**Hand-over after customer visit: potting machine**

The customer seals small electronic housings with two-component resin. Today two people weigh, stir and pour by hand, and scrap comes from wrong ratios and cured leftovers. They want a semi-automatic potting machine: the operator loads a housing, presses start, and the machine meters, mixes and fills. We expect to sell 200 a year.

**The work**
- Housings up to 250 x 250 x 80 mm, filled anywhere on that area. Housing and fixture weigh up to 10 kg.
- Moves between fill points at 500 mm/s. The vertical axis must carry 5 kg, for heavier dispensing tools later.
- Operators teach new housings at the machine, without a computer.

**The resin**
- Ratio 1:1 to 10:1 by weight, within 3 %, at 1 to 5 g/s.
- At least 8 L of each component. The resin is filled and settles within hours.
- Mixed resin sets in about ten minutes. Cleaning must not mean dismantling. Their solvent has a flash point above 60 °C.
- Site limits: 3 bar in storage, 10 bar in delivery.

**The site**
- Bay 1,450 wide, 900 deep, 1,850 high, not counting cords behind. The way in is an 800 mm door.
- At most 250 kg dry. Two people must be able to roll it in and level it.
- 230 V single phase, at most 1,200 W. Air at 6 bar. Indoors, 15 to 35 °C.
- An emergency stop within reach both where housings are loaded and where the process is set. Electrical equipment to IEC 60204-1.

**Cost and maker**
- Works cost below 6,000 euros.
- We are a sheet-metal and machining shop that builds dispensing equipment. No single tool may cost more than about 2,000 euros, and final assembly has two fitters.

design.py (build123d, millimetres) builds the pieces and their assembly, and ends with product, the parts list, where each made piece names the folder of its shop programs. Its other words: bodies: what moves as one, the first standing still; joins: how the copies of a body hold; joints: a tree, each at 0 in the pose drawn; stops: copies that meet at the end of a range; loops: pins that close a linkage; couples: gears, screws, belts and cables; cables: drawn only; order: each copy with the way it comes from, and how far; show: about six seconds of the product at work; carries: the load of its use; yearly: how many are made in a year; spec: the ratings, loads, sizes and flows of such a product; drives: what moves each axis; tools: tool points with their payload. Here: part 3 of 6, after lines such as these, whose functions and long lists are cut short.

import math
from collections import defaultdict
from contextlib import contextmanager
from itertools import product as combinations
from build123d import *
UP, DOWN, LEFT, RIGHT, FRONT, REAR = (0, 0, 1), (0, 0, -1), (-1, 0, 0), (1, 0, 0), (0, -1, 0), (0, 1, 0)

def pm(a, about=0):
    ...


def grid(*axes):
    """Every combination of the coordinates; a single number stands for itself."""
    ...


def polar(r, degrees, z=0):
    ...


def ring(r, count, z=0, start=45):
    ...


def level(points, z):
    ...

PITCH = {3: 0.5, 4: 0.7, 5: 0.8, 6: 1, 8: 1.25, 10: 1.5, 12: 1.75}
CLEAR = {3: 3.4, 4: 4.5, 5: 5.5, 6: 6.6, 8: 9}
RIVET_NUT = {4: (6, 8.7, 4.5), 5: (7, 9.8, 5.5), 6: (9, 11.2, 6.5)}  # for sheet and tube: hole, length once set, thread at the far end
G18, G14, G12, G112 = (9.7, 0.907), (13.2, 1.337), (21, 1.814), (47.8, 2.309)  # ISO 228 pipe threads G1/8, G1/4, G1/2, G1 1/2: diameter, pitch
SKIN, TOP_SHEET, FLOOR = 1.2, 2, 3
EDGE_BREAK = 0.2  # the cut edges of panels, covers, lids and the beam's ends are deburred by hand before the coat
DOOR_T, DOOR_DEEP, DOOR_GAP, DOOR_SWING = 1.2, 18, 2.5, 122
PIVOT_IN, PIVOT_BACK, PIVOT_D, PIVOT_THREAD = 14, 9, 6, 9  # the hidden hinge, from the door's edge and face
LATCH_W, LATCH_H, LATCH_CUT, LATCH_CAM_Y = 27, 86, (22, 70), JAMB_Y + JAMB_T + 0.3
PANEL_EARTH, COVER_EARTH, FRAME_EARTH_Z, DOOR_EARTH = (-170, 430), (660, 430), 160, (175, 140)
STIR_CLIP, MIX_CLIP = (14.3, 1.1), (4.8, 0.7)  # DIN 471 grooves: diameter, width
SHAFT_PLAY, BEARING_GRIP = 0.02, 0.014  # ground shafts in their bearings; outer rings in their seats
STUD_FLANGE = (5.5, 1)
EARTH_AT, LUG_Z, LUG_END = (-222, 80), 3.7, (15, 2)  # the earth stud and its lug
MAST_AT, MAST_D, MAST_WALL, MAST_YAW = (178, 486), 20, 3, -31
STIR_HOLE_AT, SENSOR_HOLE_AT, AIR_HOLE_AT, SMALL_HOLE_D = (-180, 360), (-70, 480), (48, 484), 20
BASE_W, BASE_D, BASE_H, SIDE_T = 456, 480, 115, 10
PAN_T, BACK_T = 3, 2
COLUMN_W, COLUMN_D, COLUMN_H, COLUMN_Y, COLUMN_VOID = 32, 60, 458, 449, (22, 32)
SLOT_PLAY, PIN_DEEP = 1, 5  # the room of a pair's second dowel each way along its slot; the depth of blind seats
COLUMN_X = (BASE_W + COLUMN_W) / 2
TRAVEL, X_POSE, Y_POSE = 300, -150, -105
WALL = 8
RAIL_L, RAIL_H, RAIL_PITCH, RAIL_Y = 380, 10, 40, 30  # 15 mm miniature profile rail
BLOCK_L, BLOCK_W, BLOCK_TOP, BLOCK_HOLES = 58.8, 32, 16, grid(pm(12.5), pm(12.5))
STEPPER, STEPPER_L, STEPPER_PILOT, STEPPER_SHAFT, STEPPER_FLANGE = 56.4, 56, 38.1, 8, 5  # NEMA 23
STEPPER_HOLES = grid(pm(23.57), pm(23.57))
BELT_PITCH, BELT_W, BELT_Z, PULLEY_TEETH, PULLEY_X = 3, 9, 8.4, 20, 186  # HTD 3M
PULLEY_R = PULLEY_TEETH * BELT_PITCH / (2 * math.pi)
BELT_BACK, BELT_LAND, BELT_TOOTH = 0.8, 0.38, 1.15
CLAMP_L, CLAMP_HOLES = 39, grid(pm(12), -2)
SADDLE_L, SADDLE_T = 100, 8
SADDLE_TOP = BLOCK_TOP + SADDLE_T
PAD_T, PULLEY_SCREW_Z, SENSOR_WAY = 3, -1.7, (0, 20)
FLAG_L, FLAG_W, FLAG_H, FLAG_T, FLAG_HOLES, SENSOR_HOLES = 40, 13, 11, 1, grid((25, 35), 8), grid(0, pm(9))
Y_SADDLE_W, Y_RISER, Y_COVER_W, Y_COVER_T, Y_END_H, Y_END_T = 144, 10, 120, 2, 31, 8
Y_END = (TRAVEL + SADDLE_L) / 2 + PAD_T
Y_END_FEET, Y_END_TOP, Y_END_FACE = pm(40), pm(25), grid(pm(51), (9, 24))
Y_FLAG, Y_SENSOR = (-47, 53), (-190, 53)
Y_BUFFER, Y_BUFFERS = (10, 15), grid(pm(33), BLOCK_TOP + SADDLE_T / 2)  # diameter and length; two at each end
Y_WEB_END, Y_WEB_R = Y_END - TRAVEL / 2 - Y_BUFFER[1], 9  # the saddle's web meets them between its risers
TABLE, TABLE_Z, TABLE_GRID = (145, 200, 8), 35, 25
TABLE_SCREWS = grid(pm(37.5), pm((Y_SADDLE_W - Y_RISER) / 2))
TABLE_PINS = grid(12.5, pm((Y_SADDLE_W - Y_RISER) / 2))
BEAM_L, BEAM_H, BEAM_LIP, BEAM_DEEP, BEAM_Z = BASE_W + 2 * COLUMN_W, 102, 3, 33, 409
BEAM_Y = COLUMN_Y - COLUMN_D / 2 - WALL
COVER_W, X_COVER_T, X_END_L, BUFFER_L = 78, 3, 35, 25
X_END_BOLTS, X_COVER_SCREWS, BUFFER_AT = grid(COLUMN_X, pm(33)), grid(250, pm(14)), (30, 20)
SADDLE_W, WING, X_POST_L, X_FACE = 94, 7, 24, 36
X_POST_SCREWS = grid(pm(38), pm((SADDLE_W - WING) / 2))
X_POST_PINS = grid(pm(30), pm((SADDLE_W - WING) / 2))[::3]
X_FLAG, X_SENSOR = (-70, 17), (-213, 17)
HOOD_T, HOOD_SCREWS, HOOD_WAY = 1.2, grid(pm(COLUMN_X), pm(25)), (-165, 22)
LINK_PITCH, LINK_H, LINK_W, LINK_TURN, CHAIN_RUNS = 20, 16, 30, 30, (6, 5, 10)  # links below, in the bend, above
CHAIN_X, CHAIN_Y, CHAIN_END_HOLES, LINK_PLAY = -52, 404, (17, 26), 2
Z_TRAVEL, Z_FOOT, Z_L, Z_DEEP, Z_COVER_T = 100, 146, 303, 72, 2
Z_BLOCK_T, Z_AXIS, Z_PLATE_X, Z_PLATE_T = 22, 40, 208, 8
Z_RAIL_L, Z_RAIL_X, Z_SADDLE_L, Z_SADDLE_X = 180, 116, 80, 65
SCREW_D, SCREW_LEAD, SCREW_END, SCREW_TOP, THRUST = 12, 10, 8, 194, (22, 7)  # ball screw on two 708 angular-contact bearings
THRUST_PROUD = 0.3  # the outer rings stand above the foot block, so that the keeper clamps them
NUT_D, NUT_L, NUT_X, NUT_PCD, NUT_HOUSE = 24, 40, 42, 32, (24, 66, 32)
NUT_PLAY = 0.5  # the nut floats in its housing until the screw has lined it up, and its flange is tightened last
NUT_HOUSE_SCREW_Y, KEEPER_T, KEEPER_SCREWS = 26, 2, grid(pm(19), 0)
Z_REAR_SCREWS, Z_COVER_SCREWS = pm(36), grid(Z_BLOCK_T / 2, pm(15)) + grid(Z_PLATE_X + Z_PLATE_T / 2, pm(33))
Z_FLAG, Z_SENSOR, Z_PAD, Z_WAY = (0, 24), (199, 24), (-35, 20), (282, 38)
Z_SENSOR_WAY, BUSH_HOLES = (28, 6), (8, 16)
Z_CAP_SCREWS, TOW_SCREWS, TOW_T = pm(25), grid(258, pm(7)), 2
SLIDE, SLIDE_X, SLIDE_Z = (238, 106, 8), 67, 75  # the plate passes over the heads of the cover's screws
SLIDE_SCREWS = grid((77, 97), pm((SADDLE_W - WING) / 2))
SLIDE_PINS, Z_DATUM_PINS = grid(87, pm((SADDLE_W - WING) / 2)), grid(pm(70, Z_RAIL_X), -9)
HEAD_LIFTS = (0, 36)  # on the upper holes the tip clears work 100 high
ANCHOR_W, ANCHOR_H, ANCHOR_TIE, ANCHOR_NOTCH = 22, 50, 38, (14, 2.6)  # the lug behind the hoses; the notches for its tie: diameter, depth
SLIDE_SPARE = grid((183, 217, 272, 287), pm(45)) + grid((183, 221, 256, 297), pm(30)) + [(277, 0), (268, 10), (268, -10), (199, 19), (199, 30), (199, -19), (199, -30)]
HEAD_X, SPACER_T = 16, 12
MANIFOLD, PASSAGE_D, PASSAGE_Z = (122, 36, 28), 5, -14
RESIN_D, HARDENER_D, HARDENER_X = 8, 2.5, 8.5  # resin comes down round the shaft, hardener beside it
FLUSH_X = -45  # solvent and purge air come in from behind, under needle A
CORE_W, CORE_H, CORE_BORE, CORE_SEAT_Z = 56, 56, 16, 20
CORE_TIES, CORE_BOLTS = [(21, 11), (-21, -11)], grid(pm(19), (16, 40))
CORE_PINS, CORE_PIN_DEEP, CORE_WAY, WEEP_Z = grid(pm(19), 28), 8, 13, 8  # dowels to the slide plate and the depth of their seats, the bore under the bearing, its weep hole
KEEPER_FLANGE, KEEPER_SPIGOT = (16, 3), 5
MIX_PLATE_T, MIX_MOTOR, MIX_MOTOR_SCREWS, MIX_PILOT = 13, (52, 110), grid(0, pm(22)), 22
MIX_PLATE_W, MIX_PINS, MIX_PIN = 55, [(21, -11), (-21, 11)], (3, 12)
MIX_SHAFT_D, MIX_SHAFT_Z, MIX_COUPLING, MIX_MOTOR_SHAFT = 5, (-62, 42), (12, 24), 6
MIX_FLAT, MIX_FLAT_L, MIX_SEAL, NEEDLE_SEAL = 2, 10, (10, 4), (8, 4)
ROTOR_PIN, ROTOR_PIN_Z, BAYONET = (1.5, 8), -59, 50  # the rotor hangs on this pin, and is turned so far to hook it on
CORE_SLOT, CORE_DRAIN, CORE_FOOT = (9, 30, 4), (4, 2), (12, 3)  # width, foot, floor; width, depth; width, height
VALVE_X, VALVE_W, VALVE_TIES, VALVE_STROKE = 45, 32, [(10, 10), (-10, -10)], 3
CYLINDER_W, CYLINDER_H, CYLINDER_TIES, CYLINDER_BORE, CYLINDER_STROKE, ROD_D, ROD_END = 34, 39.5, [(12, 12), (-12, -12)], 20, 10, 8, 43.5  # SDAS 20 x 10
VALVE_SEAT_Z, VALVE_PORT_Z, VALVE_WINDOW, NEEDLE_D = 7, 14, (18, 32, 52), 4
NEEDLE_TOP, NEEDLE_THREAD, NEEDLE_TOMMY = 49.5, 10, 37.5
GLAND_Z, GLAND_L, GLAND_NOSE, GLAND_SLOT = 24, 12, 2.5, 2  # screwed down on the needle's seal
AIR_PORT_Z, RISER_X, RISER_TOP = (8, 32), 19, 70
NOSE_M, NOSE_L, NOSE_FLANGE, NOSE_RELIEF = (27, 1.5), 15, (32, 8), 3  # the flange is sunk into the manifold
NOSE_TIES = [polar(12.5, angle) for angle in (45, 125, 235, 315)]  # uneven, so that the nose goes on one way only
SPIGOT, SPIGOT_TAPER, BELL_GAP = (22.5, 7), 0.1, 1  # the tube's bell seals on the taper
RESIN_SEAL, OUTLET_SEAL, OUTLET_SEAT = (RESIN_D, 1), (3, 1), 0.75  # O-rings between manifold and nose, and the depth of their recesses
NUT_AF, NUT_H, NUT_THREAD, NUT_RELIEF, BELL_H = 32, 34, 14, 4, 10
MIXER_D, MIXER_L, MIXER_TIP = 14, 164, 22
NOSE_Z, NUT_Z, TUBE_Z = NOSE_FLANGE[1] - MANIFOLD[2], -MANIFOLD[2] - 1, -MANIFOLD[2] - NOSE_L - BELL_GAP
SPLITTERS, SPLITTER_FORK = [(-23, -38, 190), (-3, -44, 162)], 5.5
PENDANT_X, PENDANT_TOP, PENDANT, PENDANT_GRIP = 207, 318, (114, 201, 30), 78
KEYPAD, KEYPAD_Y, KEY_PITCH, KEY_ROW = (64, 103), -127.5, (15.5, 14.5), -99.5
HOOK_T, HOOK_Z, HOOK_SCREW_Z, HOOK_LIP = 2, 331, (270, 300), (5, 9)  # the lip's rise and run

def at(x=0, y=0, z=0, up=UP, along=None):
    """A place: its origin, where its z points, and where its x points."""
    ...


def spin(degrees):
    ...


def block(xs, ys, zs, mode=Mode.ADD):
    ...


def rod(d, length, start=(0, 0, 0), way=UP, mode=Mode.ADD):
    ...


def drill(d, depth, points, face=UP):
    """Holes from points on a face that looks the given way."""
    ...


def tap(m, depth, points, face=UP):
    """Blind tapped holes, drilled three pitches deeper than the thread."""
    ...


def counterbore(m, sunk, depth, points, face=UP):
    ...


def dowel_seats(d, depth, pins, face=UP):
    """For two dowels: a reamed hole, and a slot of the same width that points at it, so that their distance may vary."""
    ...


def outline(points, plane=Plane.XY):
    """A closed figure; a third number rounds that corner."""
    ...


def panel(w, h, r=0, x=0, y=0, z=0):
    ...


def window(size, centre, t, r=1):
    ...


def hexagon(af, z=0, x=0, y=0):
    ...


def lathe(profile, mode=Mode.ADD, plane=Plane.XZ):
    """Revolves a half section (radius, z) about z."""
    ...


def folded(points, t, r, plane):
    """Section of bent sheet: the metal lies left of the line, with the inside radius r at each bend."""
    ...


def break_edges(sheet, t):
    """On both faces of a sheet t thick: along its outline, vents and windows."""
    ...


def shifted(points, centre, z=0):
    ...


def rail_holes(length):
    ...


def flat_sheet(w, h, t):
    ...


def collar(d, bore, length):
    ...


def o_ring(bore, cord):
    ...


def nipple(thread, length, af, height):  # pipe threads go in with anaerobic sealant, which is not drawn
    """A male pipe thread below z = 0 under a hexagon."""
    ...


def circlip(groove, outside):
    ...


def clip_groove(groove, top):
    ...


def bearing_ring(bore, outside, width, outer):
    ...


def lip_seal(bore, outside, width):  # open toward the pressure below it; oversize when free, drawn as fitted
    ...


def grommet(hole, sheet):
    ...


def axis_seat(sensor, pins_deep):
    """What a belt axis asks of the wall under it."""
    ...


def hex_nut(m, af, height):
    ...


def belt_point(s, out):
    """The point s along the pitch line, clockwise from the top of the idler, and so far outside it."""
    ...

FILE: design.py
def make_timing_belt():
    teeth = round(4 * PULLEY_X / BELT_PITCH) + PULLEY_TEETH
    tooth = ((-1.05, 0), (-0.5, BELT_TOOTH), (0.5, BELT_TOOTH), (1.05, 0))
    inside = [belt_point((k + 0.5) * BELT_PITCH + s, -BELT_LAND - deep) for k in range(teeth) for s, deep in tooth]
    with BuildPart() as belt:
        with BuildSketch(Plane.XY.offset(BELT_Z - BELT_W / 2)):
            SlotCenterToCenter(2 * PULLEY_X, 2 * (PULLEY_R + BELT_BACK))
            add(Face(Wire.make_polygon(inside[::-1])), mode=Mode.SUBTRACT)
        extrude(amount=BELT_W)
    return belt.part


def make_belt_clamp():
    top = BELT_Z + BELT_W / 2 + 0.1
    with BuildPart() as clamp:
        block(pm(CLAMP_L / 2), (-13.5, 2.5), (3, BLOCK_TOP))
        block(pm(CLAMP_L / 2), (-PULLEY_R - BELT_BACK, BELT_LAND - PULLEY_R), (0, top), Mode.SUBTRACT)
        with Locations((0, BELT_LAND - PULLEY_R, top / 2)):
            with GridLocations(BELT_PITCH, 1, 14, 1):
                Box(2.1, 2 * BELT_TOOTH + 0.1, top, mode=Mode.SUBTRACT)
        drill(3, 6, level(CLAMP_HOLES, BLOCK_TOP))
    return clamp.part


def make_home_switch():
    with BuildPart() as switch:
        block(pm(6.5), pm(6), (0, 10))
        block(pm(4), pm(13), (0, 2))
        block(pm(6.5), pm(2.5), (3, 10), Mode.SUBTRACT)
        drill(3.2, 2, level(SENSOR_HOLES, 2))
    return switch.part


def make_home_flag():
    with BuildPart() as flag:
        extrude(folded([(FLAG_W, 0), (-FLAG_T / 2, 0), (-FLAG_T / 2, -FLAG_H)], FLAG_T, FLAG_T, Plane.YZ), FLAG_L, dir=RIGHT)
        drill(CLEAR[3], FLAG_T, level(FLAG_HOLES, 0))
    return flag.part


def saddle_seats(rails, flag, clamp=True):
    """Screw holes for blocks, belt clamp and flag in a saddle whose underside lies on the blocks."""
    holes = [p for y in rails for p in shifted(BLOCK_HOLES, (0, y), SADDLE_TOP)] + level(CLAMP_HOLES, SADDLE_TOP) * clamp
    counterbore(3, 3.5, SADDLE_T, holes)
    tap(3, 5, shifted(FLAG_HOLES, flag, BLOCK_TOP), DOWN)


# ================================================================ Y axis
def make_y_saddle():
    with BuildPart() as saddle:
        block(pm(SADDLE_L / 2), pm(Y_SADDLE_W / 2), (BLOCK_TOP, TABLE_Z))
        block(pm(SADDLE_L / 2), pm(Y_SADDLE_W / 2 - Y_RISER), (SADDLE_TOP, TABLE_Z), Mode.SUBTRACT)
        for x in pm(Y_WEB_END + 2 * Y_WEB_R):
            window((4 * Y_WEB_R, Y_SADDLE_W - 2 * Y_RISER), (x, 0), SADDLE_TOP, Y_WEB_R)
        saddle_seats(pm(RAIL_Y), Y_FLAG)
        tap(4, 10, level(TABLE_SCREWS, TABLE_Z))
        drill(3, 7, level(TABLE_PINS, TABLE_Z))
    return saddle.part


def make_table():
    l, w, t = TABLE
    with BuildPart() as table:
        extrude(panel(l, w, 2), t)
        counterbore(4, 4.4, t, level(TABLE_SCREWS, t))
        dowel_seats(3, PIN_DEEP, level(TABLE_PINS, 0), DOWN)
        drill(5, t, grid([TABLE_GRID * k for k in range(-2, 3)], [TABLE_GRID * k for k in range(-3, 4)], t))  # for fixtures
    return table.part


def make_y_end_block():
    """Lies in its own xy plane, the outer face up."""
    with BuildPart() as end:
        block(pm(Y_COVER_W / 2), (0, Y_END_H), (0, Y_END_T))
        tap(3, 5.5, level(Y_END_FACE, Y_END_T))
        tap(4, 9, grid(Y_END_FEET, 0, Y_END_T / 2), FRONT)
        tap(3, 7, grid(Y_END_TOP, Y_END_H, Y_END_T / 2), REAR)
        drill(4, Y_END_T, level(Y_BUFFERS, Y_END_T))
    return end.part


def stud_buffer(d, length):
    with BuildPart() as buffer:
        lathe([(0, -7), (2, -7), (2, 0), (d / 2, 0), (d / 2, length, d / 10), (0, length)])
    return buffer.part


def make_y_buffer():
    return stud_buffer(*Y_BUFFER)


def make_y_end_plate():
    with BuildPart() as plate:
        extrude(panel(Y_COVER_W, Y_END_H - 2, 1, y=Y_END_H / 2 - 0.5), SKIN)
        drill(CLEAR[3], SKIN, level(Y_END_FACE, SKIN))
    return plate.part


def make_y_cover():
    with BuildPart() as cover:
        extrude(panel(2 * (Y_END + Y_END_T + SKIN), Y_COVER_W, 1), Y_COVER_T)
        drill(CLEAR[3], Y_COVER_T, grid(pm(Y_END + Y_END_T / 2), Y_END_TOP, Y_COVER_T))
        break_edges(cover, Y_COVER_T)
    return cover.part


# ================================================================ X axis
def channel(width, deep, side, back):
    """Section of a U whose floor lies on z = 0."""
    a, b = width / 2, width / 2 - side
    return outline([(-a, -back, 0.5), (a, -back, 0.5), (a, deep, 0.5), (b, deep), (b, 0), (-b, 0), (-b, deep), (-a, deep, 0.5)], Plane.YZ)


def make_beam():
    with BuildPart() as beam:
        extrude(channel(BEAM_H, BEAM_DEEP, BEAM_LIP, WALL), BEAM_L / 2, both=True)
        chamfer(beam.faces().filter_by(Axis.X).edges(), EDGE_BREAK)
        axis_seat(X_SENSOR, WALL)
        drill(CLEAR[5], WALL, [(s * x, y, 0) for x, y in X_END_BOLTS for s in (-1, 1)])
        drill(5, WALL, [(-COLUMN_X, 0, 0)])  # one dowel in a hole, the other in a slot
        window((8, 5), (COLUMN_X, 0), -WALL, 2.2)
        drill(3, BEAM_LIP, [(CHAIN_X - x, BEAM_H / 2, BEAM_Y - CHAIN_Y) for x in CHAIN_END_HOLES], REAR)
    return beam.part


def make_x_end_block():
    top, x0 = BEAM_DEEP - X_COVER_T, BEAM_L / 2 - X_END_L
    with BuildPart() as end:
        block((0, X_END_L), pm(BEAM_H / 2 - BEAM_LIP - 0.2), (0, top))
        counterbore(5, 6, top, shifted(X_END_BOLTS, (-x0, 0), top))
        tap(4, 8, shifted(X_COVER_SCREWS, (-x0, 0), top))
        tap(4, 8, [(0, *BUFFER_AT)], LEFT)
    return end.part


def make_x_buffer():
    return stud_buffer(15, BUFFER_L)


def make_x_cover():
    with BuildPart() as cover:
        extrude(panel(BEAM_L, COVER_W, 1), X_COVER_T)
        drill(CLEAR[4], X_COVER_T, [(s * x, y, X_COVER_T) for x, y in X_COVER_SCREWS for s in (-1, 1)])
        break_edges(cover, X_COVER_T)
    return cover.part


def make_x_saddle():
    """Four posts reach past the cover to the Z body."""
    with BuildPart() as saddle:
        block(pm(SADDLE_L / 2), pm(SADDLE_W / 2), (BLOCK_TOP, X_FACE))
        block(pm(SADDLE_L / 2), pm(SADDLE_W / 2 - WING), (SADDLE_TOP, X_FACE), Mode.SUBTRACT)
        block(pm(SADDLE_L / 2 - X_POST_L), pm(SADDLE_W / 2), (SADDLE_TOP, X_FACE), Mode.SUBTRACT)
        saddle_seats(pm(RAIL_Y), X_FLAG)
        tap(4, 10, level(X_POST_SCREWS, X_FACE))
        drill(3, 7, level(X_POST_PINS, X_FACE))
    return saddle.part


def make_beam_hood():  # covers the X motor and the wiring behind the beam
    a = BEAM_H / 2
    with BuildPart() as hood:
        extrude(folded([(a, 0.5 - COLUMN_D), (a, HOOD_T), (-a, HOOD_T), (-a, 0.5 - COLUMN_D)], HOOD_T, HOOD_T, Plane.YZ), BASE_W / 2 - 0.5, both=True)
        extrude(panel(BEAM_L, BEAM_H - 16, 2), HOOD_T)
        drill(CLEAR[4], HOOD_T, level(HOOD_SCREWS, HOOD_T))
        drill(SMALL_HOLE_D, HOOD_T, [(-HOOD_WAY[0], a, HOOD_WAY[1] - COLUMN_D)], REAR)
        break_edges(hood, HOOD_T)
    return hood.part


def make_hood_grommet():
    return grommet(SMALL_HOLE_D, HOOD_T)


def chain_cheeks(x, y0, y1, reach):
    """A pair of side plates, round about the pin at x and square at the other end."""
    for s in (-1, 1):
        rod(LINK_H, y1 - y0, (x, s * y0, 0), (0, s, 0))
        block((x, reach), (s * y0, s * y1), pm(LINK_H / 2))


def chain_eyes(reach):
    chain_cheeks(0, LINK_W / 2 - 2, LINK_W / 2, reach)
    drill(5.2, LINK_W, [(0, LINK_W / 2, 0)], REAR)
    for s in (-1, 1):
        block((8.3, reach), (s * (LINK_W / 2 - 4), s * LINK_W / 2), pm(LINK_H / 2))


def chain_pins(x, reach):
    chain_cheeks(x, LINK_W / 2 - 4, LINK_W / 2 - 2.1, reach)
    for s in (-1, 1):
        rod(5, 4, (x, s * (LINK_W / 2 - 4), 0), (0, s, 0))


def make_chain_link():
    with BuildPart() as link:
        chain_eyes(LINK_PITCH - 8.3)
        chain_pins(LINK_PITCH, 8.3)
        for s in (-1, 1):
            block((8.3, 16), pm(LINK_W / 2 - 4), (s * (LINK_H / 2 - 1.5), s * LINK_H / 2))
    return link.part


def make_chain_fixed_end():
    with BuildPart() as end:
        chain_pins(0, -31)
        block((-31, -8.3), pm(LINK_W / 2), (-LINK_H / 2, 2 - LINK_H / 2))
        drill(CLEAR[3], 2, [(-x, 0, 2 - LINK_H / 2) for x in CHAIN_END_HOLES])
    return end.part


def make_chain_moving_end():
    with BuildPart() as end:
        chain_eyes(31)
        block((8.3, 31), pm(LINK_W / 2), (LINK_H / 2 - 2, LINK_H / 2))
        drill(CLEAR[3], 2, [(x, 0, LINK_H / 2) for x in CHAIN_END_HOLES])
    return end.part


def chain_pins_at():
    """Each pin of the drag chain, with the heading of the link that starts there."""
    low, bend, high = CHAIN_RUNS
    x, z, pins = CHAIN_X, BEAM_Z + BEAM_H / 2 + LINK_H / 2, []
    for heading in [0] * low + [LINK_TURN * (k + 1) for k in range(bend)] + [180] * (high + 1):
        pins.append((x, z, heading))
        x, z = x + polar(LINK_PITCH, heading)[0], z + polar(LINK_PITCH, heading)[1]
    return pins


def tow_shelf():
    """Height of the tow bracket's shelf and the places of its two screws, in the Z body's coordinates."""
    x, z, _ = chain_pins_at()[-1]
    u = z - LINK_H / 2 - (BEAM_Z - Z_FOOT)
    return u, [(u, X_POSE - x + h, BEAM_Y - X_FACE - WALL - CHAIN_Y) for h in CHAIN_END_HOLES]


def make_tow_bracket():
    u, holes = tow_shelf()
    with BuildPart() as bracket:
        extrude(folded([(u, holes[0][2] - LINK_W / 2), (u, -WALL), (TOW_SCREWS[0][0] - 9, -WALL)], TOW_T, TOW_T, Plane.XZ), 14, both=True)
        drill(CLEAR[4], TOW_T, level(TOW_SCREWS, -WALL))
        drill(CLEAR[3], TOW_T, holes, RIGHT)
    return bracket.part


# ================================================================ Z axis
def z_body_screws():
    return [(Z_FOOT + y, x, 0) for x, y in X_POST_SCREWS]


def z_body_pins():
    return [(Z_FOOT + y, -x, 0) for x, y in X_POST_PINS]


def z_rear_screws():
    return grid((Z_BLOCK_T / 2, Z_PLATE_X + Z_PLATE_T / 2), Z_REAR_SCREWS, 0)


def make_z_body():
    with BuildPart() as body:
        extrude(channel(BEAM_H, Z_DEEP, BEAM_LIP, WALL), Z_L, dir=RIGHT)
        drill(3, WALL, shifted(grid(rail_holes(Z_RAIL_L), 0), (Z_RAIL_X, 0)) + shifted(SENSOR_HOLES, Z_SENSOR))
        drill(CLEAR[4], WALL, z_body_screws() + z_rear_screws())
        dowel_seats(3, WALL, z_body_pins())
        drill(3, WALL, level(Z_DATUM_PINS, 0))
        drill(4, WALL, level(TOW_SCREWS, 0))
        drill(BUSH_HOLES[1], WALL, [(*Z_WAY, 0)])
        tap(3, 7, grid(Z_L, Z_CAP_SCREWS, -WALL / 2), RIGHT)
    return body.part


def z_bulkhead(t, cover_screws):
    """A plate across the Z body, in its own xy plane: y from the rail's seat to the cover."""
    block(pm(BEAM_H / 2 - BEAM_LIP - 0.2), (0, Z_DEEP - Z_COVER_T), (0, t))
    tap(4, 9, grid(Z_REAR_SCREWS, 0, t / 2), FRONT)
    tap(3, 6, [(y, Z_DEEP - Z_COVER_T, t / 2) for _, y in cover_screws], REAR)


def make_z_foot_block():
    with BuildPart() as foot:
        z_bulkhead(Z_BLOCK_T, Z_COVER_SCREWS[:2])
        drill(THRUST[0], 2 * THRUST[1] - THRUST_PROUD, [(0, Z_AXIS, Z_BLOCK_T)])
        drill(THRUST[0] - 3, Z_BLOCK_T, [(0, Z_AXIS, Z_BLOCK_T)])
        tap(3, 7, shifted(KEEPER_SCREWS, (0, Z_AXIS), Z_BLOCK_T))
    return foot.part


def make_z_motor_plate():
    with BuildPart() as plate:
        z_bulkhead(Z_PLATE_T, Z_COVER_SCREWS[2:])
        drill(STEPPER_PILOT + 0.1, Z_PLATE_T, [(0, Z_AXIS, Z_PLATE_T)])
        drill(4, Z_PLATE_T, shifted(STEPPER_HOLES, (0, Z_AXIS), Z_PLATE_T))
        drill(BUSH_HOLES[0], Z_PLATE_T, [(*Z_SENSOR_WAY, Z_PLATE_T)])
    return plate.part


def make_bearing_keeper():
    with BuildPart() as keeper:
        extrude(panel(50, 28, 5), KEEPER_T)
        drill(THRUST[0] - 4, KEEPER_T, [(0, 0, KEEPER_T)])
        drill(CLEAR[3], KEEPER_T, level(KEEPER_SCREWS, KEEPER_T))
    return keeper.part


def make_thrust_bearing_outer():
    return bearing_ring(SCREW_END, *THRUST, True)


def make_thrust_bearing_inner():
    return bearing_ring(SCREW_END, *THRUST, False)


def make_ball_screw():
    with BuildPart() as screw:
        rod(SCREW_END, SCREW_TOP - 1, (0, 0, 1))
        rod(SCREW_D, SCREW_TOP - 12 - Z_BLOCK_T, (0, 0, Z_BLOCK_T))
    return screw.part


def make_ball_nut():
    with BuildPart() as nut:
        rod(40, 10, way=DOWN)
        block(pm(20), pm(15), (-10, 0), Mode.INTERSECT)
        rod(NUT_D, NUT_L - 10)
        drill(SCREW_D + 0.2, NUT_L, [(0, 0, NUT_L - 10)])
        drill(CLEAR[4], 10, ring(NUT_PCD / 2, 4))
    return nut.part


def make_screw_lock_nut():
    return hex_nut(SCREW_END, 11, 6)


def make_z_coupling():
    with BuildPart() as coupling:
        lathe([(4, 0), (10, 0), (10, 8), (9, 8), (9, 16), (10, 16), (10, 24), (4, 24)])
    return coupling.part


def make_nut_housing():
    t, w, h = NUT_HOUSE
    with BuildPart() as housing:
        block(pm(w / 2), pm(h / 2), (0, t))
        drill(NUT_D + NUT_PLAY, t, [(0, 0, t)])
        drill(4, t, ring(NUT_PCD / 2, 4, t))
        counterbore(4, 4.5, h, grid(pm(NUT_HOUSE_SCREW_Y), h / 2, t / 2), REAR)
    return housing.part

def make_z_saddle():
    with BuildPart() as saddle:
        extrude(Pos(0, 0, SADDLE_TOP) * channel(SADDLE_W, SLIDE_Z - SADDLE_TOP, WING, SADDLE_T), Z_SADDLE_L / 2, both=True)
        saddle_seats([0], Z_FLAG, False)
        drill(4, SADDLE_T, grid(NUT_X + NUT_HOUSE[0] / 2 - Z_SADDLE_X, pm(NUT_HOUSE_SCREW_Y), SADDLE_TOP))
        tap(4, 10, shifted(SLIDE_SCREWS, (-Z_SADDLE_X, 0), SLIDE_Z))
        drill(3, 7, shifted(SLIDE_PINS, (-Z_SADDLE_X, 0), SLIDE_Z))
    return saddle.part


def make_z_cover():
    with BuildPart() as cover:
        extrude(panel(Z_L, COVER_W, 1, Z_L / 2), Z_COVER_T)
        drill(CLEAR[3], Z_COVER_T, level(Z_COVER_SCREWS, Z_COVER_T))
        break_edges(cover, Z_COVER_T)
    return cover.part


def make_z_cap():
    with BuildPart() as cap:
        extrude(panel(BEAM_H, Z_DEEP + WALL, 1, y=(Z_DEEP - WALL) / 2), BACK_T)
        drill(CLEAR[3], BACK_T, grid(Z_CAP_SCREWS, -WALL / 2, BACK_T))
    return cap.part


def head_holes(pattern, lifts=HEAD_LIFTS):
    """A pattern of the centre body on the slide plate's face."""
    return [(SLIDE_X + z + lift, -HEAD_X - x, SLIDE[2]) for x, z in pattern for lift in lifts]


def make_slide_plate():
    l, w, t = SLIDE
    top, lug, (notch, deep) = SLIDE_X + l, w / 2 - ANCHOR_W, ANCHOR_NOTCH
    with BuildPart() as plate:
        extrude(outline([(SLIDE_X, -w / 2, 1), (top, -w / 2, 1), (top, lug, 7), (top + ANCHOR_H, lug, 2), (top + ANCHOR_H, w / 2, 2), (SLIDE_X, w / 2, 1)]), t)
        drill(notch, t, grid(top + ANCHOR_TIE, pm(ANCHOR_W / 2 + notch / 2 - deep, lug + ANCHOR_W / 2), t))
        counterbore(4, 4.4, t, level(SLIDE_SCREWS, t))
        dowel_seats(3, PIN_DEEP, level(SLIDE_PINS, 0), DOWN)
        drill(4, t, level(SLIDE_SPARE, t) + head_holes(CORE_BOLTS))
        drill(4, 6.5, head_holes(CORE_PINS))
    return plate.part


# ================================================================ mixing valve
def make_valve_spacer():
    with BuildPart() as spacer:
        extrude(panel(CORE_W, CORE_H - 6, 1, y=CORE_H / 2 - 3), SPACER_T)
        drill(CLEAR[4], SPACER_T, level(CORE_BOLTS, SPACER_T))
        dowel_seats(4, SPACER_T, level(CORE_PINS, SPACER_T))
    return spacer.part


def valve_places():
    """The two valves, each with its x pointing outward."""
    return [at(-VALVE_X, along=LEFT), at(VALVE_X)]


def valve_ties(z):
    return [(s * (VALVE_X + x), s * y, z) for s in (-1, 1) for x, y in VALVE_TIES]


def make_manifold():
    """Resin and hardener pass down, inward and down again, and stay apart; only resin wets the shaft and its seal."""
    w, d, h = MANIFOLD
    with BuildPart() as manifold:
        block(pm(w / 2), pm(d / 2), (-h, 0))
        drill(RESIN_D, h, [(0, 0, 0)])
        drill(MIX_SEAL[0], KEEPER_FLANGE[1] + MIX_SEAL[1], [(0, 0, 0)])
        drill(*KEEPER_FLANGE, [(0, 0, 0)])
        drill(*NOSE_FLANGE, [(0, 0, -h)], DOWN)
        drill(13, 1.1, grid(pm(VALVE_X), 0, 0))
        drill(PASSAGE_D - 1, -PASSAGE_Z, grid(pm(VALVE_X), 0, 0))
        drill(HARDENER_D, PASSAGE_Z - NOSE_Z, [(HARDENER_X, 0, NOSE_Z)], DOWN)
        for (bore, cord), x in ((RESIN_SEAL, 0), (OUTLET_SEAL, HARDENER_X)):
            drill(bore + 2 * cord, OUTLET_SEAT, [(x, 0, NOSE_Z)], DOWN)
        for way, end in ((LEFT, 0), (RIGHT, HARDENER_X - 1.5)):
            drill(PASSAGE_D, w / 2 - end, [(way[0] * w / 2, 0, PASSAGE_Z)], way)
            drill(6, 9, [(way[0] * w / 2, 0, PASSAGE_Z)], way)
        drill(5 - PITCH[5], d / 2, [(FLUSH_X, d / 2, PASSAGE_Z)], REAR)
        drill(5, 6, [(FLUSH_X, d / 2, PASSAGE_Z)], REAR)
        counterbore(3, 4, h, NOSE_TIES)
        counterbore(4, 4.5, h, level(CORE_TIES, -h) + valve_ties(-h), DOWN)
    return manifold.part


def make_seal_keeper():
    """Backs the shaft's seal, and centres the bearing's body on the seal's seat."""
    flange, spigot, bore, t = (KEEPER_FLANGE[0] - SHAFT_PLAY) / 2, (CORE_WAY - SHAFT_PLAY) / 2, MIX_SHAFT_D / 2 + 0.3, KEEPER_FLANGE[1]
    with BuildPart() as keeper:
        lathe([(bore, -t), (flange, -t), (flange, 0), (spigot, 0), (spigot, KEEPER_SPIGOT - 0.5), (spigot - 0.5, KEEPER_SPIGOT), (bore, KEEPER_SPIGOT)])
    return keeper.part


def core_pins():
    return [(x, MANIFOLD[1] / 2, z) for x, z in CORE_PINS]


def make_centre_body():
    d = MANIFOLD[1]
    with BuildPart() as core:
        block(pm(CORE_W / 2), pm(d / 2), (0, CORE_H))
        drill(CORE_BORE - BEARING_GRIP, CORE_H - CORE_SEAT_Z, [(0, 0, CORE_H)])
        drill(CORE_WAY, CORE_H, [(0, 0, CORE_H)])
        wide, foot, floor = CORE_SLOT
        extrude(Plane.XZ.offset(d / 2) * outline([(-wide / 2, CORE_H), (-wide / 2, foot, 3), (wide / 2, foot, 3), (wide / 2, CORE_H)]), floor - d / 2, mode=Mode.SUBTRACT)
        block(pm(CORE_DRAIN[0] / 2), (-d / 2, CORE_DRAIN[1] - d / 2), (0, foot + 1), Mode.SUBTRACT)
        extrude(Plane.XZ.offset(d / 2) * panel(CORE_FOOT[0], 2 * CORE_FOOT[1], 2), -CORE_DRAIN[1], mode=Mode.SUBTRACT)
        drill(3, d / 2, [(0, -d / 2, WEEP_Z)], FRONT)
        counterbore(4, 4, d, [(x, -d / 2, z) for x, z in CORE_BOLTS], FRONT)
        dowel_seats(4, CORE_PIN_DEEP, core_pins(), REAR)
        tap(4, 8, level(CORE_TIES, 0), DOWN)
        tap(4, 9, level(CORE_TIES, CORE_H))
        drill(MIX_PIN[0], MIX_PIN[1] / 2 + 1, level(MIX_PINS, CORE_H))
    return core.part


def make_mixer_plate():
    with BuildPart() as plate:
        extrude(panel(MIX_PLATE_W, MIX_PLATE_W, 2), MIX_PLATE_T)
        drill(MIX_PIN[0], MIX_PLATE_T, level(MIX_PINS, MIX_PLATE_T))
        drill(MIX_PILOT + 0.1, MIX_PLATE_T, [(0, 0, MIX_PLATE_T)])
        counterbore(4, 4.5, MIX_PLATE_T, level(CORE_TIES, MIX_PLATE_T))
        drill(CLEAR[3], MIX_PLATE_T, level(MIX_MOTOR_SCREWS, MIX_PLATE_T))
    return plate.part


def make_mixer_plate_pin():
    return collar(MIX_PIN[0], 1.8, MIX_PIN[1])


def make_mixer_motor():
    d, l = MIX_MOTOR
    with BuildPart() as motor:
        lathe([(0, -2), (MIX_PILOT / 2, -2), (MIX_PILOT / 2, 0), (d / 2 + 1, 0), (d / 2 + 1, 12), (d / 2, 13), (d / 2, l - 14), (d / 2 + 0.6, l - 14), (d / 2 + 0.6, l, 2), (0, l)])
        drill(6.1, 30, [(0, 0, -2)], DOWN)
        drill(3, 7, level(MIX_MOTOR_SCREWS, 0), DOWN)
    return motor.part


def make_mixer_motor_shaft():
    with BuildPart() as shaft:
        rod(MIX_MOTOR_SHAFT, 53.9, (0, 0, -26))
        block((2.5, 3), pm(3), (-26, -14), Mode.SUBTRACT)
    return shaft.part


def make_mixer_coupling():
    d, l = MIX_COUPLING
    with BuildPart() as coupling:
        lathe([(MIX_SHAFT_D / 2, 0), (d / 2, 0), (d / 2, l), (MIX_MOTOR_SHAFT / 2, l), (MIX_MOTOR_SHAFT / 2, l / 2), (MIX_SHAFT_D / 2, l / 2)])
        drill(3, d / 2, grid(0, -d / 2, pm(l / 4, l / 2)), FRONT)
    return coupling.part


def make_mixer_shaft():
    low, high = MIX_SHAFT_Z
    r = (MIX_SHAFT_D - SHAFT_PLAY) / 2
    with BuildPart() as shaft:
        lathe([(0, low), (r - 0.5, low), (r, low + 0.5), (r, high - 0.5), (r - 0.5, high), (0, high)])
        clip_groove(MIX_CLIP, CORE_SEAT_Z)
        drill(ROTOR_PIN[0], MIX_SHAFT_D, [(0, -MIX_SHAFT_D / 2, ROTOR_PIN_Z)], FRONT)
        block(pm(3), (-3, -MIX_FLAT), (high - MIX_FLAT_L, high), Mode.SUBTRACT)
    return shaft.part


def make_rotor_pin():
    return collar(ROTOR_PIN[0], 0.9, ROTOR_PIN[1])


def make_mixer_bearing_outer():
    return bearing_ring(MIX_SHAFT_D, CORE_BORE, 5, True)


def make_mixer_bearing_inner():
    return bearing_ring(MIX_SHAFT_D, CORE_BORE, 5, False)


def make_mixer_circlip():
    return circlip(MIX_CLIP, 7)


def make_mixer_seal():
    return lip_seal(MIX_SHAFT_D, *MIX_SEAL)


def make_outlet_seal():
    return o_ring(*OUTLET_SEAL)


def make_resin_seal():
    return o_ring(*RESIN_SEAL)


def make_valve_nose():  # hangs down from z = 0
    """Resin leaves round the shaft and hardener beside it, so that they first meet inside the tube."""
    r, root, flange, t, bore = NOSE_M[0] / 2, NOSE_M[0] / 2 - 1.25, (NOSE_FLANGE[0] - 0.1) / 2, NOSE_FLANGE[1], RESIN_D / 2
    shoulder, end = -t - NOSE_L, -t - NOSE_L - SPIGOT[1]
    with BuildPart() as nose:
        lathe([(bore, 0), (flange - 0.5, 0), (flange, -0.5), (flange, -t), (root, -t), (root, -t - NOSE_RELIEF), (r, -t - NOSE_RELIEF), (r, shoulder + 1), (r - 1, shoulder),
               (SPIGOT[0] / 2, shoulder), ((SPIGOT[0] - SPIGOT_TAPER * SPIGOT[1]) / 2, end), (bore, end)])
        drill(HARDENER_D, -end, [(HARDENER_X, 0, 0)])
        tap(3, 5, NOSE_TIES)
    return nose.part


def make_mixer_nut():
    """Draws the tube's bell onto the nose's taper, and backs its wall; z = 0 is its upper face."""
    r, core, seat, relief = NOSE_M[0] / 2, (NOSE_M[0] - NOSE_M[1]) / 2, TUBE_Z - BELL_H - NUT_Z, -NUT_THREAD - NUT_RELIEF
    with BuildPart() as nut:
        extrude(hexagon(NUT_AF), -NUT_H)
        lathe([(0, 0), (NUT_AF / 2 - 0.5, 0), (NUT_AF / 2 + 3, -3.5), (NUT_AF / 2 + 3, 10 - NUT_H), (11, -NUT_H), (0, -NUT_H)], Mode.INTERSECT)
        lathe([(0, 0), (r, 0), (r, -NUT_THREAD), (r + 0.25, -NUT_THREAD), (r + 0.25, relief), (core, relief), (core, seat), (MIXER_D / 2 + 0.25, seat), (MIXER_D / 2 + 0.25, -NUT_H), (0, -NUT_H)], Mode.SUBTRACT)
    return nut.part


def make_mixing_tube():
    r, bell, floor = MIXER_D / 2, (NOSE_M[0] - NOSE_M[1] - 0.1) / 2, BELL_H - 1.5
    mouth, throat = [(SPIGOT[0] - SPIGOT_TAPER * (BELL_GAP + deep)) / 2 for deep in (0, floor)]
    with BuildPart() as tube:
        lathe([(mouth, 0), (bell, 0), (bell, -BELL_H), (r, -BELL_H), (r, MIXER_TIP - MIXER_L), (r - 1, MIXER_TIP - MIXER_L - 3), (2, -MIXER_L), (1.2, -MIXER_L), (r - 1, MIXER_TIP - MIXER_L), (r - 1, -floor), (throat, -floor)])
    return tube.part


def make_mixing_rotor():
    """Crossed vanes on a core. The hub covers the shaft's end and hooks on its pin; the drive holds the pin in the hook."""
    r, hub, top, slot = MIXER_D / 2 - 1.1, 9, -8, ROTOR_PIN[0] + 0.2
    hook = ROTOR_PIN_Z - TUBE_Z + ROTOR_PIN[0] / 2
    with BuildPart() as rotor:
        rod(hub, 16, (0, 0, top), DOWN)
        rod(3, MIXER_L - MIXER_TIP + top - 0.1, (0, 0, top), DOWN)
        for k in range(10):
            with Locations(Location((0, 0, -36.4 - 11.1 * k), (0, 0, 45 * k))):
                Box(2 * r - 0.1, 1, 11)
        drill(MIX_SHAFT_D + 0.1, 10.5, [(0, 0, top)])
        block(pm(ROTOR_PIN[0] / 2), pm(hub), (hook - slot, hook), Mode.SUBTRACT)
        for start in (90, 270):
            extrude(outline([(0, 0), polar(hub, start)[:2], polar(hub, start - BAYONET)[:2]], Plane.XY.offset(hook)), -slot, mode=Mode.SUBTRACT)
        with Locations(Location((0, 0, hook - slot), (0, 0, -BAYONET))):
            Box(slot, 2 * hub, hub, align=(Align.CENTER, Align.CENTER, Align.MIN), mode=Mode.SUBTRACT)
    return rotor.part


def make_valve_body():
    """The needle's head shuts upward against the seat, and so draws glue back."""
    a, (width, low, high) = VALVE_W / 2, VALVE_WINDOW
    with BuildPart() as body:
        block(pm(a), pm(a), (0, CORE_H))
        extrude(panel(width, high - low, 4.5, y=(high + low) / 2).moved(Location(Plane.XZ)), a, both=True, mode=Mode.SUBTRACT)
        for d, z in ((9, VALVE_SEAT_Z), (6, VALVE_PORT_Z + 3), (NEEDLE_D + 0.1, low)):
            drill(d, z, [(0, 0, 0)], DOWN)
        drill(11, CORE_H - high, [(0, 0, CORE_H)])
        for d, z in ((G18[0], GLAND_Z + 2), (G18[0] - G18[1], GLAND_Z), (NEEDLE_SEAL[0], GLAND_Z - NEEDLE_SEAL[1])):
            drill(d, low - z, [(0, 0, low)])
        drill(G18[0], 8, [(a, 0, VALVE_PORT_Z)], RIGHT)
        drill(G18[0] - G18[1], 10, [(a, 0, VALVE_PORT_Z)], RIGHT)
        drill(4, a, [(a, 0, VALVE_PORT_Z)], RIGHT)
        tap(4, 8, level(VALVE_TIES, 0), DOWN)
        tap(3, 7, level(CYLINDER_TIES, CORE_H))
    return body.part


def make_valve_needle():
    r = NEEDLE_D / 2
    with BuildPart() as needle:
        lathe([(0, VALVE_SEAT_Z - 3), (3.6, VALVE_SEAT_Z - 3), (4, VALVE_SEAT_Z - 2.6), (4, VALVE_SEAT_Z - 1), (r, VALVE_SEAT_Z + 1), (r, NEEDLE_TOP - 0.5), (r - 0.5, NEEDLE_TOP), (0, NEEDLE_TOP)])
        drill(1.5, NEEDLE_D, [(0, r, NEEDLE_TOMMY)], REAR)
    return needle.part


def make_valve_gland():
    bore, nose, r = NEEDLE_D / 2 + 0.1, NEEDLE_SEAL[0] / 2 - 0.1, G18[0] / 2
    with BuildPart() as gland:
        lathe([(bore, 0), (nose, 0), (nose, GLAND_NOSE), (r, GLAND_NOSE + 1), (r, GLAND_L - 0.5), (r - 0.5, GLAND_L), (bore, GLAND_L)])
        block(pm(GLAND_SLOT / 2), pm(2 * r), (GLAND_L - GLAND_SLOT, GLAND_L), Mode.SUBTRACT)  # for a screwdriver, from above
    return gland.part


def make_needle_seal():
    return lip_seal(NEEDLE_D, *NEEDLE_SEAL)


def make_valve_seal():
    return o_ring(10, 1.5)


def make_valve_cylinder():
    a = CYLINDER_W / 2
    with BuildPart() as cylinder:
        block(pm(a), pm(a), (0, CYLINDER_H))
        chamfer(cylinder.edges().filter_by(Axis.Z), 1)
        drill(ROD_D + 0.1, 20, [(0, 0, 0)], DOWN)
        rod(CYLINDER_BORE, 9 + CYLINDER_STROKE, (0, 0, 11), mode=Mode.SUBTRACT)
        drill(6, 4, level(CYLINDER_TIES, CYLINDER_H))
        drill(CLEAR[3], CYLINDER_H, level(CYLINDER_TIES, CYLINDER_H))
        drill(5, 5, grid(a, 0, AIR_PORT_Z), RIGHT)
    return cylinder.part


def make_valve_piston():
    """Shut, it pulls the needle onto its seat with stroke to spare; open, it stands at the end of its own stroke."""
    low = ROD_END - CORE_H
    with BuildPart() as piston:
        rod(ROD_D, 20 - low, (0, 0, low))
        rod(CYLINDER_BORE - 0.1, 9, (0, 0, 11 + VALVE_STROKE))
        drill(NEEDLE_D, 8, [(0, 0, low)], DOWN)
    return piston.part


def make_air_elbow():
    """Screws in along z; the tube leaves toward +x."""
    with BuildPart() as elbow:
        rod(5, 4, way=DOWN)
        rod(9, 11)
        rod(9, 14, (0, 0, 6.4), RIGHT)
    return elbow.part


def make_flush_valve():
    return make_air_elbow()


def make_glue_elbow():
    """Screws in along z; the hose's union nut stands toward +y."""
    reach = RISER_TOP - VALVE_PORT_Z
    with BuildPart() as elbow:
        nipple(G18, 7, 12, 8)
        rod(11, RISER_X)
        block(pm(7), (-8, 10), pm(7, RISER_X))
        rod(10, reach, (0, 0, RISER_X), REAR)
        for y in (15, 29):
            extrude(Plane(at(0, y, RISER_X, REAR)) * hexagon(13), 11)
        drill(4, RISER_X + 7, [(0, 0, -7)], DOWN)
        drill(5, reach + 2, [(0, reach, RISER_X)], REAR)
    return elbow.part


def make_bleed_screw():
    with BuildPart() as screw:
        lathe([(0, -7), (3, -7), (3, 0), (5, 0), (5, 2), (2.5, 2), (2.5, 11), (5.5, 11), (5.5, 17, 1), (0, 17)])
    return screw.part


def make_bleed_seal():
    return collar(11, 6.1, 1)


def make_air_splitter():
    with BuildPart() as splitter:
        lathe([(0, 0), (5, 0), (5, 15), (4, 15), (4, 17), (5, 17), (5, 19), (0, 19)])
        block(pm(SPLITTER_FORK), pm(4), (-6, 1))
        for x in pm(SPLITTER_FORK):
            rod(10, 19, (x, 0, 1), DOWN)
        drill(4, 14, [(0, 0, 19)])
        drill(4, 14, grid(pm(SPLITTER_FORK), 0, -18), DOWN)
    return splitter.part


# ================================================================ teach pendant (y up from its top, z toward the viewer)
def pendant_outline():
    w, h, _ = PENDANT
    half = [(w / 2, 0, 7), (w / 2, -84, 15), (PENDANT_GRIP / 2 + 2, -108, 20), (PENDANT_GRIP / 2, -h + 4, 8)]
    return outline(half + [(0, -h, 200)] + [(-x, y, r) for x, y, r in half[::-1]])


def key_mat():
    """Keys by column and row, on a mat that lies under the case's face."""
    z = PENDANT[2] - 3
    with BuildPart(mode=Mode.PRIVATE) as mat:
        extrude(panel(*KEYPAD, 3, y=KEYPAD_Y, z=z), 1)
        for across, row in grid((-1.5, -0.5, 0.5, 1.5), (-1.1, 0, 1, 2, 3, 4, 5)):
            extrude(panel(12, 10, 2.5, across * KEY_PITCH[0], KEY_ROW - row * KEY_PITCH[1], z), 5)
    return mat.part


def make_pendant():
    t = PENDANT[2]
    with BuildPart() as case:
        extrude(pendant_outline(), t)
        fillet(case.edges().group_by(Axis.Z)[-1], 4)
        extrude(panel(72, 48, 2, y=-43, z=t), -1.5, mode=Mode.SUBTRACT)
        add(key_mat(), mode=Mode.SUBTRACT)
    return case.part


def make_pendant_screen():
    return flat_sheet(66, 43, 0.5)


def make_pendant_handle():
    with BuildPart() as handle:
        extrude(outline([(-30, 0), (-28, 21, 7), (28, 21, 7), (30, 0), (23, 0), (22, 13, 4), (-22, 13, 4), (-23, 0)], Plane.XY.offset(10)), 10)
    return handle.part


def make_pendant_keys():
    return key_mat()


def make_pendant_plug():  # D-sub 9 in its hood, lying flat
    with BuildPart() as hood:
        extrude(outline([(0, -6), (0, 6), (-22, 15.5, 3), (-40, 15.5), (-40, 8.4), (-46, 8.4), (-46, -8.4), (-40, -8.4), (-40, -15.5), (-22, -15.5, 3)]), 15)
    return hood.part


def make_pendant_hook():  # y up from the base's underside, z forward from the column
    low, high, right = HOOK_SCREW_Z[0] - 12, HOOK_SCREW_Z[1] + 12, COLUMN_X - PENDANT_X + 14
    with BuildPart() as hook:
        extrude(outline([(-26, low, 3), (right, low, 3), (right, high, 3), (-26, high, 3)]), HOOK_T)
        extrude(folded([(high - 4, 0), (HOOK_Z, 0), (HOOK_Z, 26), (HOOK_Z + HOOK_LIP[0], 26 + HOOK_LIP[1])], HOOK_T, HOOK_T, Plane.YZ), 15, both=True)
        drill(CLEAR[4], HOOK_T, grid(COLUMN_X - PENDANT_X, HOOK_SCREW_Z, HOOK_T))
    return hook.part


# ================================================================ standard fasteners
HEADS = {"ISO4762": {3: (5.5, 3, 2.5), 4: (7, 4, 3), 5: (8.5, 5, 4), 6: (10, 6, 5)}, "ISO7380": {3: (5.7, 1.65, 2), 4: (7.6, 2.2, 2.5), 5: (9.5, 2.75, 3), 6: (10.5, 3.3, 4)}}


def make_screw(standard, m, length):
    d, h, key = HEADS[standard][m]
    head = [(d / 2, h - 0.1 * m), (d / 2 - 0.1 * m, h)] if standard == "ISO4762" else [(d / 2, 0.15 * h), (0.4 * d, 0.7 * h, 0.3 * d), (0.25 * d, h)]
    with BuildPart() as screw:
        lathe([(0, -length), (0.39 * m, -length), (m / 2, 0.12 * m - length), (m / 2, 0), (d / 2, 0), *head, (0, h)])
        extrude(hexagon(key, h), -0.55 * h, mode=Mode.SUBTRACT)
    return screw.part


def make_set_screw(m, length):
    with BuildPart() as screw:
        lathe([(0, -length), (0.39 * m, -length), (m / 2, 0.12 * m - length), (m / 2, 0), (0, 0)])
        extrude(hexagon(m / 2), -0.4 * length, mode=Mode.SUBTRACT)
    return screw.part


def make_nut(m):
    return hex_nut(m, *{4: (7, 3.2), 12: (18, 6)}[m])


def make_lock_nut(m):
    af, body, height = {3: (5.5, 2.4, 4), 6: (10, 5.2, 7)}[m]
    with BuildPart() as nut:
        extrude(hexagon(af), body)
        lathe([(0, body), (0.47 * af, body), (0.4 * af, height), (0, height)])
        drill(m, height, [(0, 0, height)])
    return nut.part


def make_dowel(d, length):  # ISO 2338 m6
    r, c = d / 2, d / 10
    with BuildPart() as pin:
        lathe([(0, 0), (r - c, 0), (r, c), (r, length - c), (r - c, length), (0, length)])
    return pin.part


def make_rivet_nut(m):
    """Flush with the face at z = 0; its knurl bites the hole."""
    hole, length, threaded = RIVET_NUT[m]
    r, neck = hole / 2, threaded - length
    with BuildPart() as nut:
        lathe([(m / 2 + 0.3, 0), (r + 0.02, 0), (r + 0.02, neck), (r - 0.1, neck), (r - 0.1, 0.4 - length), (r - 0.5, -length), (m / 2, -length), (m / 2, neck), (m / 2 + 0.3, neck)])
    return nut.part


def make_earth_stud():  # ISO 13918 PT
    with BuildPart() as weld_stud:
        rod(4, 12)
        rod(*STUD_FLANGE)
    return weld_stud.part


def make_lock_washer():
    with BuildPart() as washer:
        rod(8, 0.5)
        drill(4.3, 0.5, [(0, 0, 0.5)])
        with PolarLocations(4, 12):
            Box(2, 0.4, 2, mode=Mode.SUBTRACT)
    return washer.part


def make_earth_lug():
    reach, z = LUG_END
    with BuildPart() as lug:
        rod(8, 0.8)
        block((0, 8), pm(1.5), (0, 0.8))
        rod(4.5, reach - 6, (6, 0, z), RIGHT)
        drill(4.3, 0.8, [(0, 0, 0.8)])
    return lug.part


def cable_bush(hole):
    r = hole / 2
    with BuildPart() as bush:
        lathe([(r - 1, -WALL), (r - 0.3, -WALL), (r + 0.02, 1 - WALL), (r + 0.02, 0), (r + 1, 0), (r + 1, 0.8), (r - 0.5, 0.8), (r - 1, 0.3)])
    return bush.part


def make_small_bush():
    return cable_bush(BUSH_HOLES[0])


def make_large_bush():
    return cable_bush(BUSH_HOLES[1])


def make_mast_plug():
    r = MAST_D / 2 - MAST_WALL + 0.03
    with BuildPart() as plug:
        lathe([(0, -10), (r - 1, -10), (r, -8), (r, 0), (MAST_D / 2, 0), (MAST_D / 2, 3, 1.5), (0, 3)])
    return plug.part


def make_stop_pad():
    with BuildPart() as pad:
        lathe([(0, 0), (5, 0), (4.2, -PAD_T), (0, -PAD_T)])
    return pad.part


# ================================================================ putting it together
places, bodies, order, joins, joints, couples, stops, drives, loops = defaultdict(list), defaultdict(list, frame=[]), [], [], [], [], [], [], []
frames, step_lists, carriers = [Location()], [order], ["frame"]


@contextmanager
def stacked(stack, item):
    stack.append(item)
    yield
    stack.pop()


def within(place):
    return stacked(frames, frames[-1] * place)


def moving(body):
    return stacked(carriers, body)


def point(p):
    return [round(v, 3) for v in (frames[-1] * Pos(*p)).position]


def toward(way):
    return [round(v, 4) + 0.0 for v in (frames[-1] * Pos(*way)).position - frames[-1].position]


def add_copy(name, place, body=None):
    places[name].append(frames[-1] * (place if isinstance(place, Location) else Pos(*place)))
    bodies[body or carriers[-1]].append(f"{name}-{len(places[name])}")
    return f"{name}-{len(places[name])}"


def step(names, way, travel, **how):
    """One step of the assembly: the copies come from that way, or along a path of straight moves."""
    if "in_place" not in how:
        how |= {"path": [toward(move) for move in way]} if isinstance(way, list) else {"from": toward(way), "travel": travel}
    step_lists[-1].append({"put": names, **how})
    return names if len(names) > 1 else names[0]


def put(name, *spots, way=UP, travel=120, **how):
    return step([add_copy(name, spot) for spot in spots or [Location()]], way, travel, **how)


def unit(*parts, place=Location(), way=UP, travel=120, **how):
    """The parts of one bought unit: a name, or (name, body), or (name, body, place within the unit)."""
    parts = [(p, None) if isinstance(p, str) else p for p in parts]
    return step([add_copy(p[0], place * (p[2] if len(p) > 2 else Location()), p[1]) for p in parts], way, travel, **how)


@contextmanager
def group(name, way=UP, travel=200):
    steps = []
    with stacked(step_lists, steps):
        yield
    step_lists[-1].append({"group": name, "steps": steps})
    step([f"@{name}"], way, travel)


def screws(kind, m, length, points, way=UP, travel=None, path=None):  # on the gantry, head, stirrer and pumps, screws and set screws get threadlocker, which is not listed
    return put(f"{kind} screw M{m}x{length}", *[at(*p, way) for p in points], way=path or way, travel=travel or length + 8)


def join(how, one, *others):
    joins.extend([one, other, how] for other in others)


def rivet_nuts(sheet, m, points, face=UP):
    for spot in points:
        join("crimp", sheet, put(f"Rivet nut M{m}", at(*spot, face), way=face, travel=20))


def earth_lug(place):
    """On a stud that stands out along z: the washer's teeth bite the metal, and the lug lies between two nuts."""
    with within(place):
        for name, z in (("Lock washer", 0), ("Nut M4", 0.5), ("Earth lug", LUG_Z), ("Nut M4", LUG_Z + 0.8)):
            put(name, (0, 0, z), travel=20)


def earth_screw(place, sheet):
    """For bare sheet, or a spot that the coat leaves bare."""
    with within(place):
        screws("Button", 4, 12 if sheet < 4 else 18, [(0, 0, -sheet)], DOWN)
    earth_lug(place)


def earth_stud(place, metal, name="Earth stud"):
    """Welded on before the coat, and masked."""
    with within(place):
        join("weld", metal, put(name, travel=20))
    earth_lug(place * Pos(0, 0, STUD_FLANGE[1]))


def dowels(holder, d, length, sunk, points, face=UP):
    """Driven so deep into the holder's reamed holes."""
    for spot in points:
        join("press", holder, put(f"Dowel {d}x{length}", at(*spot, face) * Pos(0, 0, -sunk), way=face, travel=length + 8))


def joint(name, kind, on, p, axis, **more):
    joints.append({"name": name, "type": kind, "on": on, "moves": name, "at": point(p), "axis": toward(axis), **more})


def bearing(name, place, body, fixed="frame"):
    """Returns the outer ring."""
    return unit((f"{name} outer", fixed), (f"{name} inner", body), place=place, travel=70)[0]


# ---------------------------------------------------------------- the two cabinets
def across(y, z):
    """A rail along x, its vent toward the rear."""
    return at(0, y, z, RIGHT, DOWN)


def lengthwise(x, y, z):
    """A rail along y, its vent downward."""
    return at(x, y, z, REAR, RIGHT)


def corners(half, depth):
    return [(s, t, s * half, 0 if t > 0 else depth) for t in (1, -1) for s in (-1, 1)]


def weld_pads(name, size, half, depth, low, posts):
    for (s, t, x, y), post in zip(corners(half, depth), posts):
        join("weld", post, put(name, at(x, y, low - size[2] / 2, (0, 0, -s * t), (-s, 0, 0)), way=DOWN))


def fit_feet(size, half, depth, under, foot, castor, holes, wheel, trails):
    for (s, t, x, y), trail in zip(corners(half, depth), trails):
        with within(at(x - s * castor[0], y + t * castor[1], under)):
            axle = spin(trail) * at(0.3 * wheel[0], 0, wheel[0] / 2 - wheel[2], FRONT)
            unit((f"{size} castor fork", None, spin(trail)), (f"{size} castor wheel", None, axle), way=DOWN, travel=40)
            screws("Button", 6, 10, grid(pm(holes / 2), pm(holes / 2), -2.5), DOWN)
        with within(at(x - s * foot, y + t * foot)), group(f"{size} foot {s} {t}", DOWN, 50):
            unit(f"{size} foot", f"{size} foot stem")
            put("Thin nut M12", (0, 0, under - 6))


def hang_door(name, piece, size, x, z, side, rails, latch_in=None, latch=None):
    """side: 1 if it hinges on the right; x is the middle of the leaf; rails: those below and above it."""
    w, h = size
    pivot = x + side * (w / 2 - PIVOT_IN)
    for end, rail in zip((-1, 1), rails):
        rivet_nuts(rail, 4, [(pivot, PIVOT_BACK, z + end * (h / 2 + DOOR_GAP))], (0, 0, -end))
    with within(at(x, 0, z, REAR, (side, 0, 0))):
        with group(name, DOWN, 80), moving(name):
            leaf = put(piece)
            if name == "cabinet door":
                earth_stud(Pos(*DOOR_EARTH, DOOR_T), leaf)
            if latch:
                case, _, spindle = unit(f"{latch} latch", f"{latch} latch button", (f"{latch} latch spindle", f"{name} latch", Pos(0, -20)), place=Pos(latch_in - w / 2, 0), way=DOWN)
                join("clamp", case, put("Latch clip", (latch_in - w / 2, 0, DOOR_T)))
        if latch:
            with within(Pos(latch_in - w / 2, -20)), moving(f"{name} latch"):
                cam = put("Latch cam")
                screws("Button", 4, 8, [(0, 0, LATCH_CAM_Y + 3)], path=[(0, 0, 30), (200, 0, 0), (0, 0, 900)])
                joint(f"{name} latch", "hinge", name, (0, 0, 10), UP, range=[0, 90], holds_by=[spindle, case])  # the lever, snapped into the case, locks the spindle
    put("Pivot washer", (pivot, PIVOT_BACK, z - h / 2 - DOOR_GAP), way=FRONT, travel=30)  # the leaf stands on it; above it is play for the coat and the welds
    for end in (-1, 1):
        put("Pivot screw", at(pivot, PIVOT_BACK, z + end * (h / 2 + DOOR_GAP), (0, 0, -end)), way=(0, 0, -end), travel=22)
    return leaf, pivot, cam if latch else None
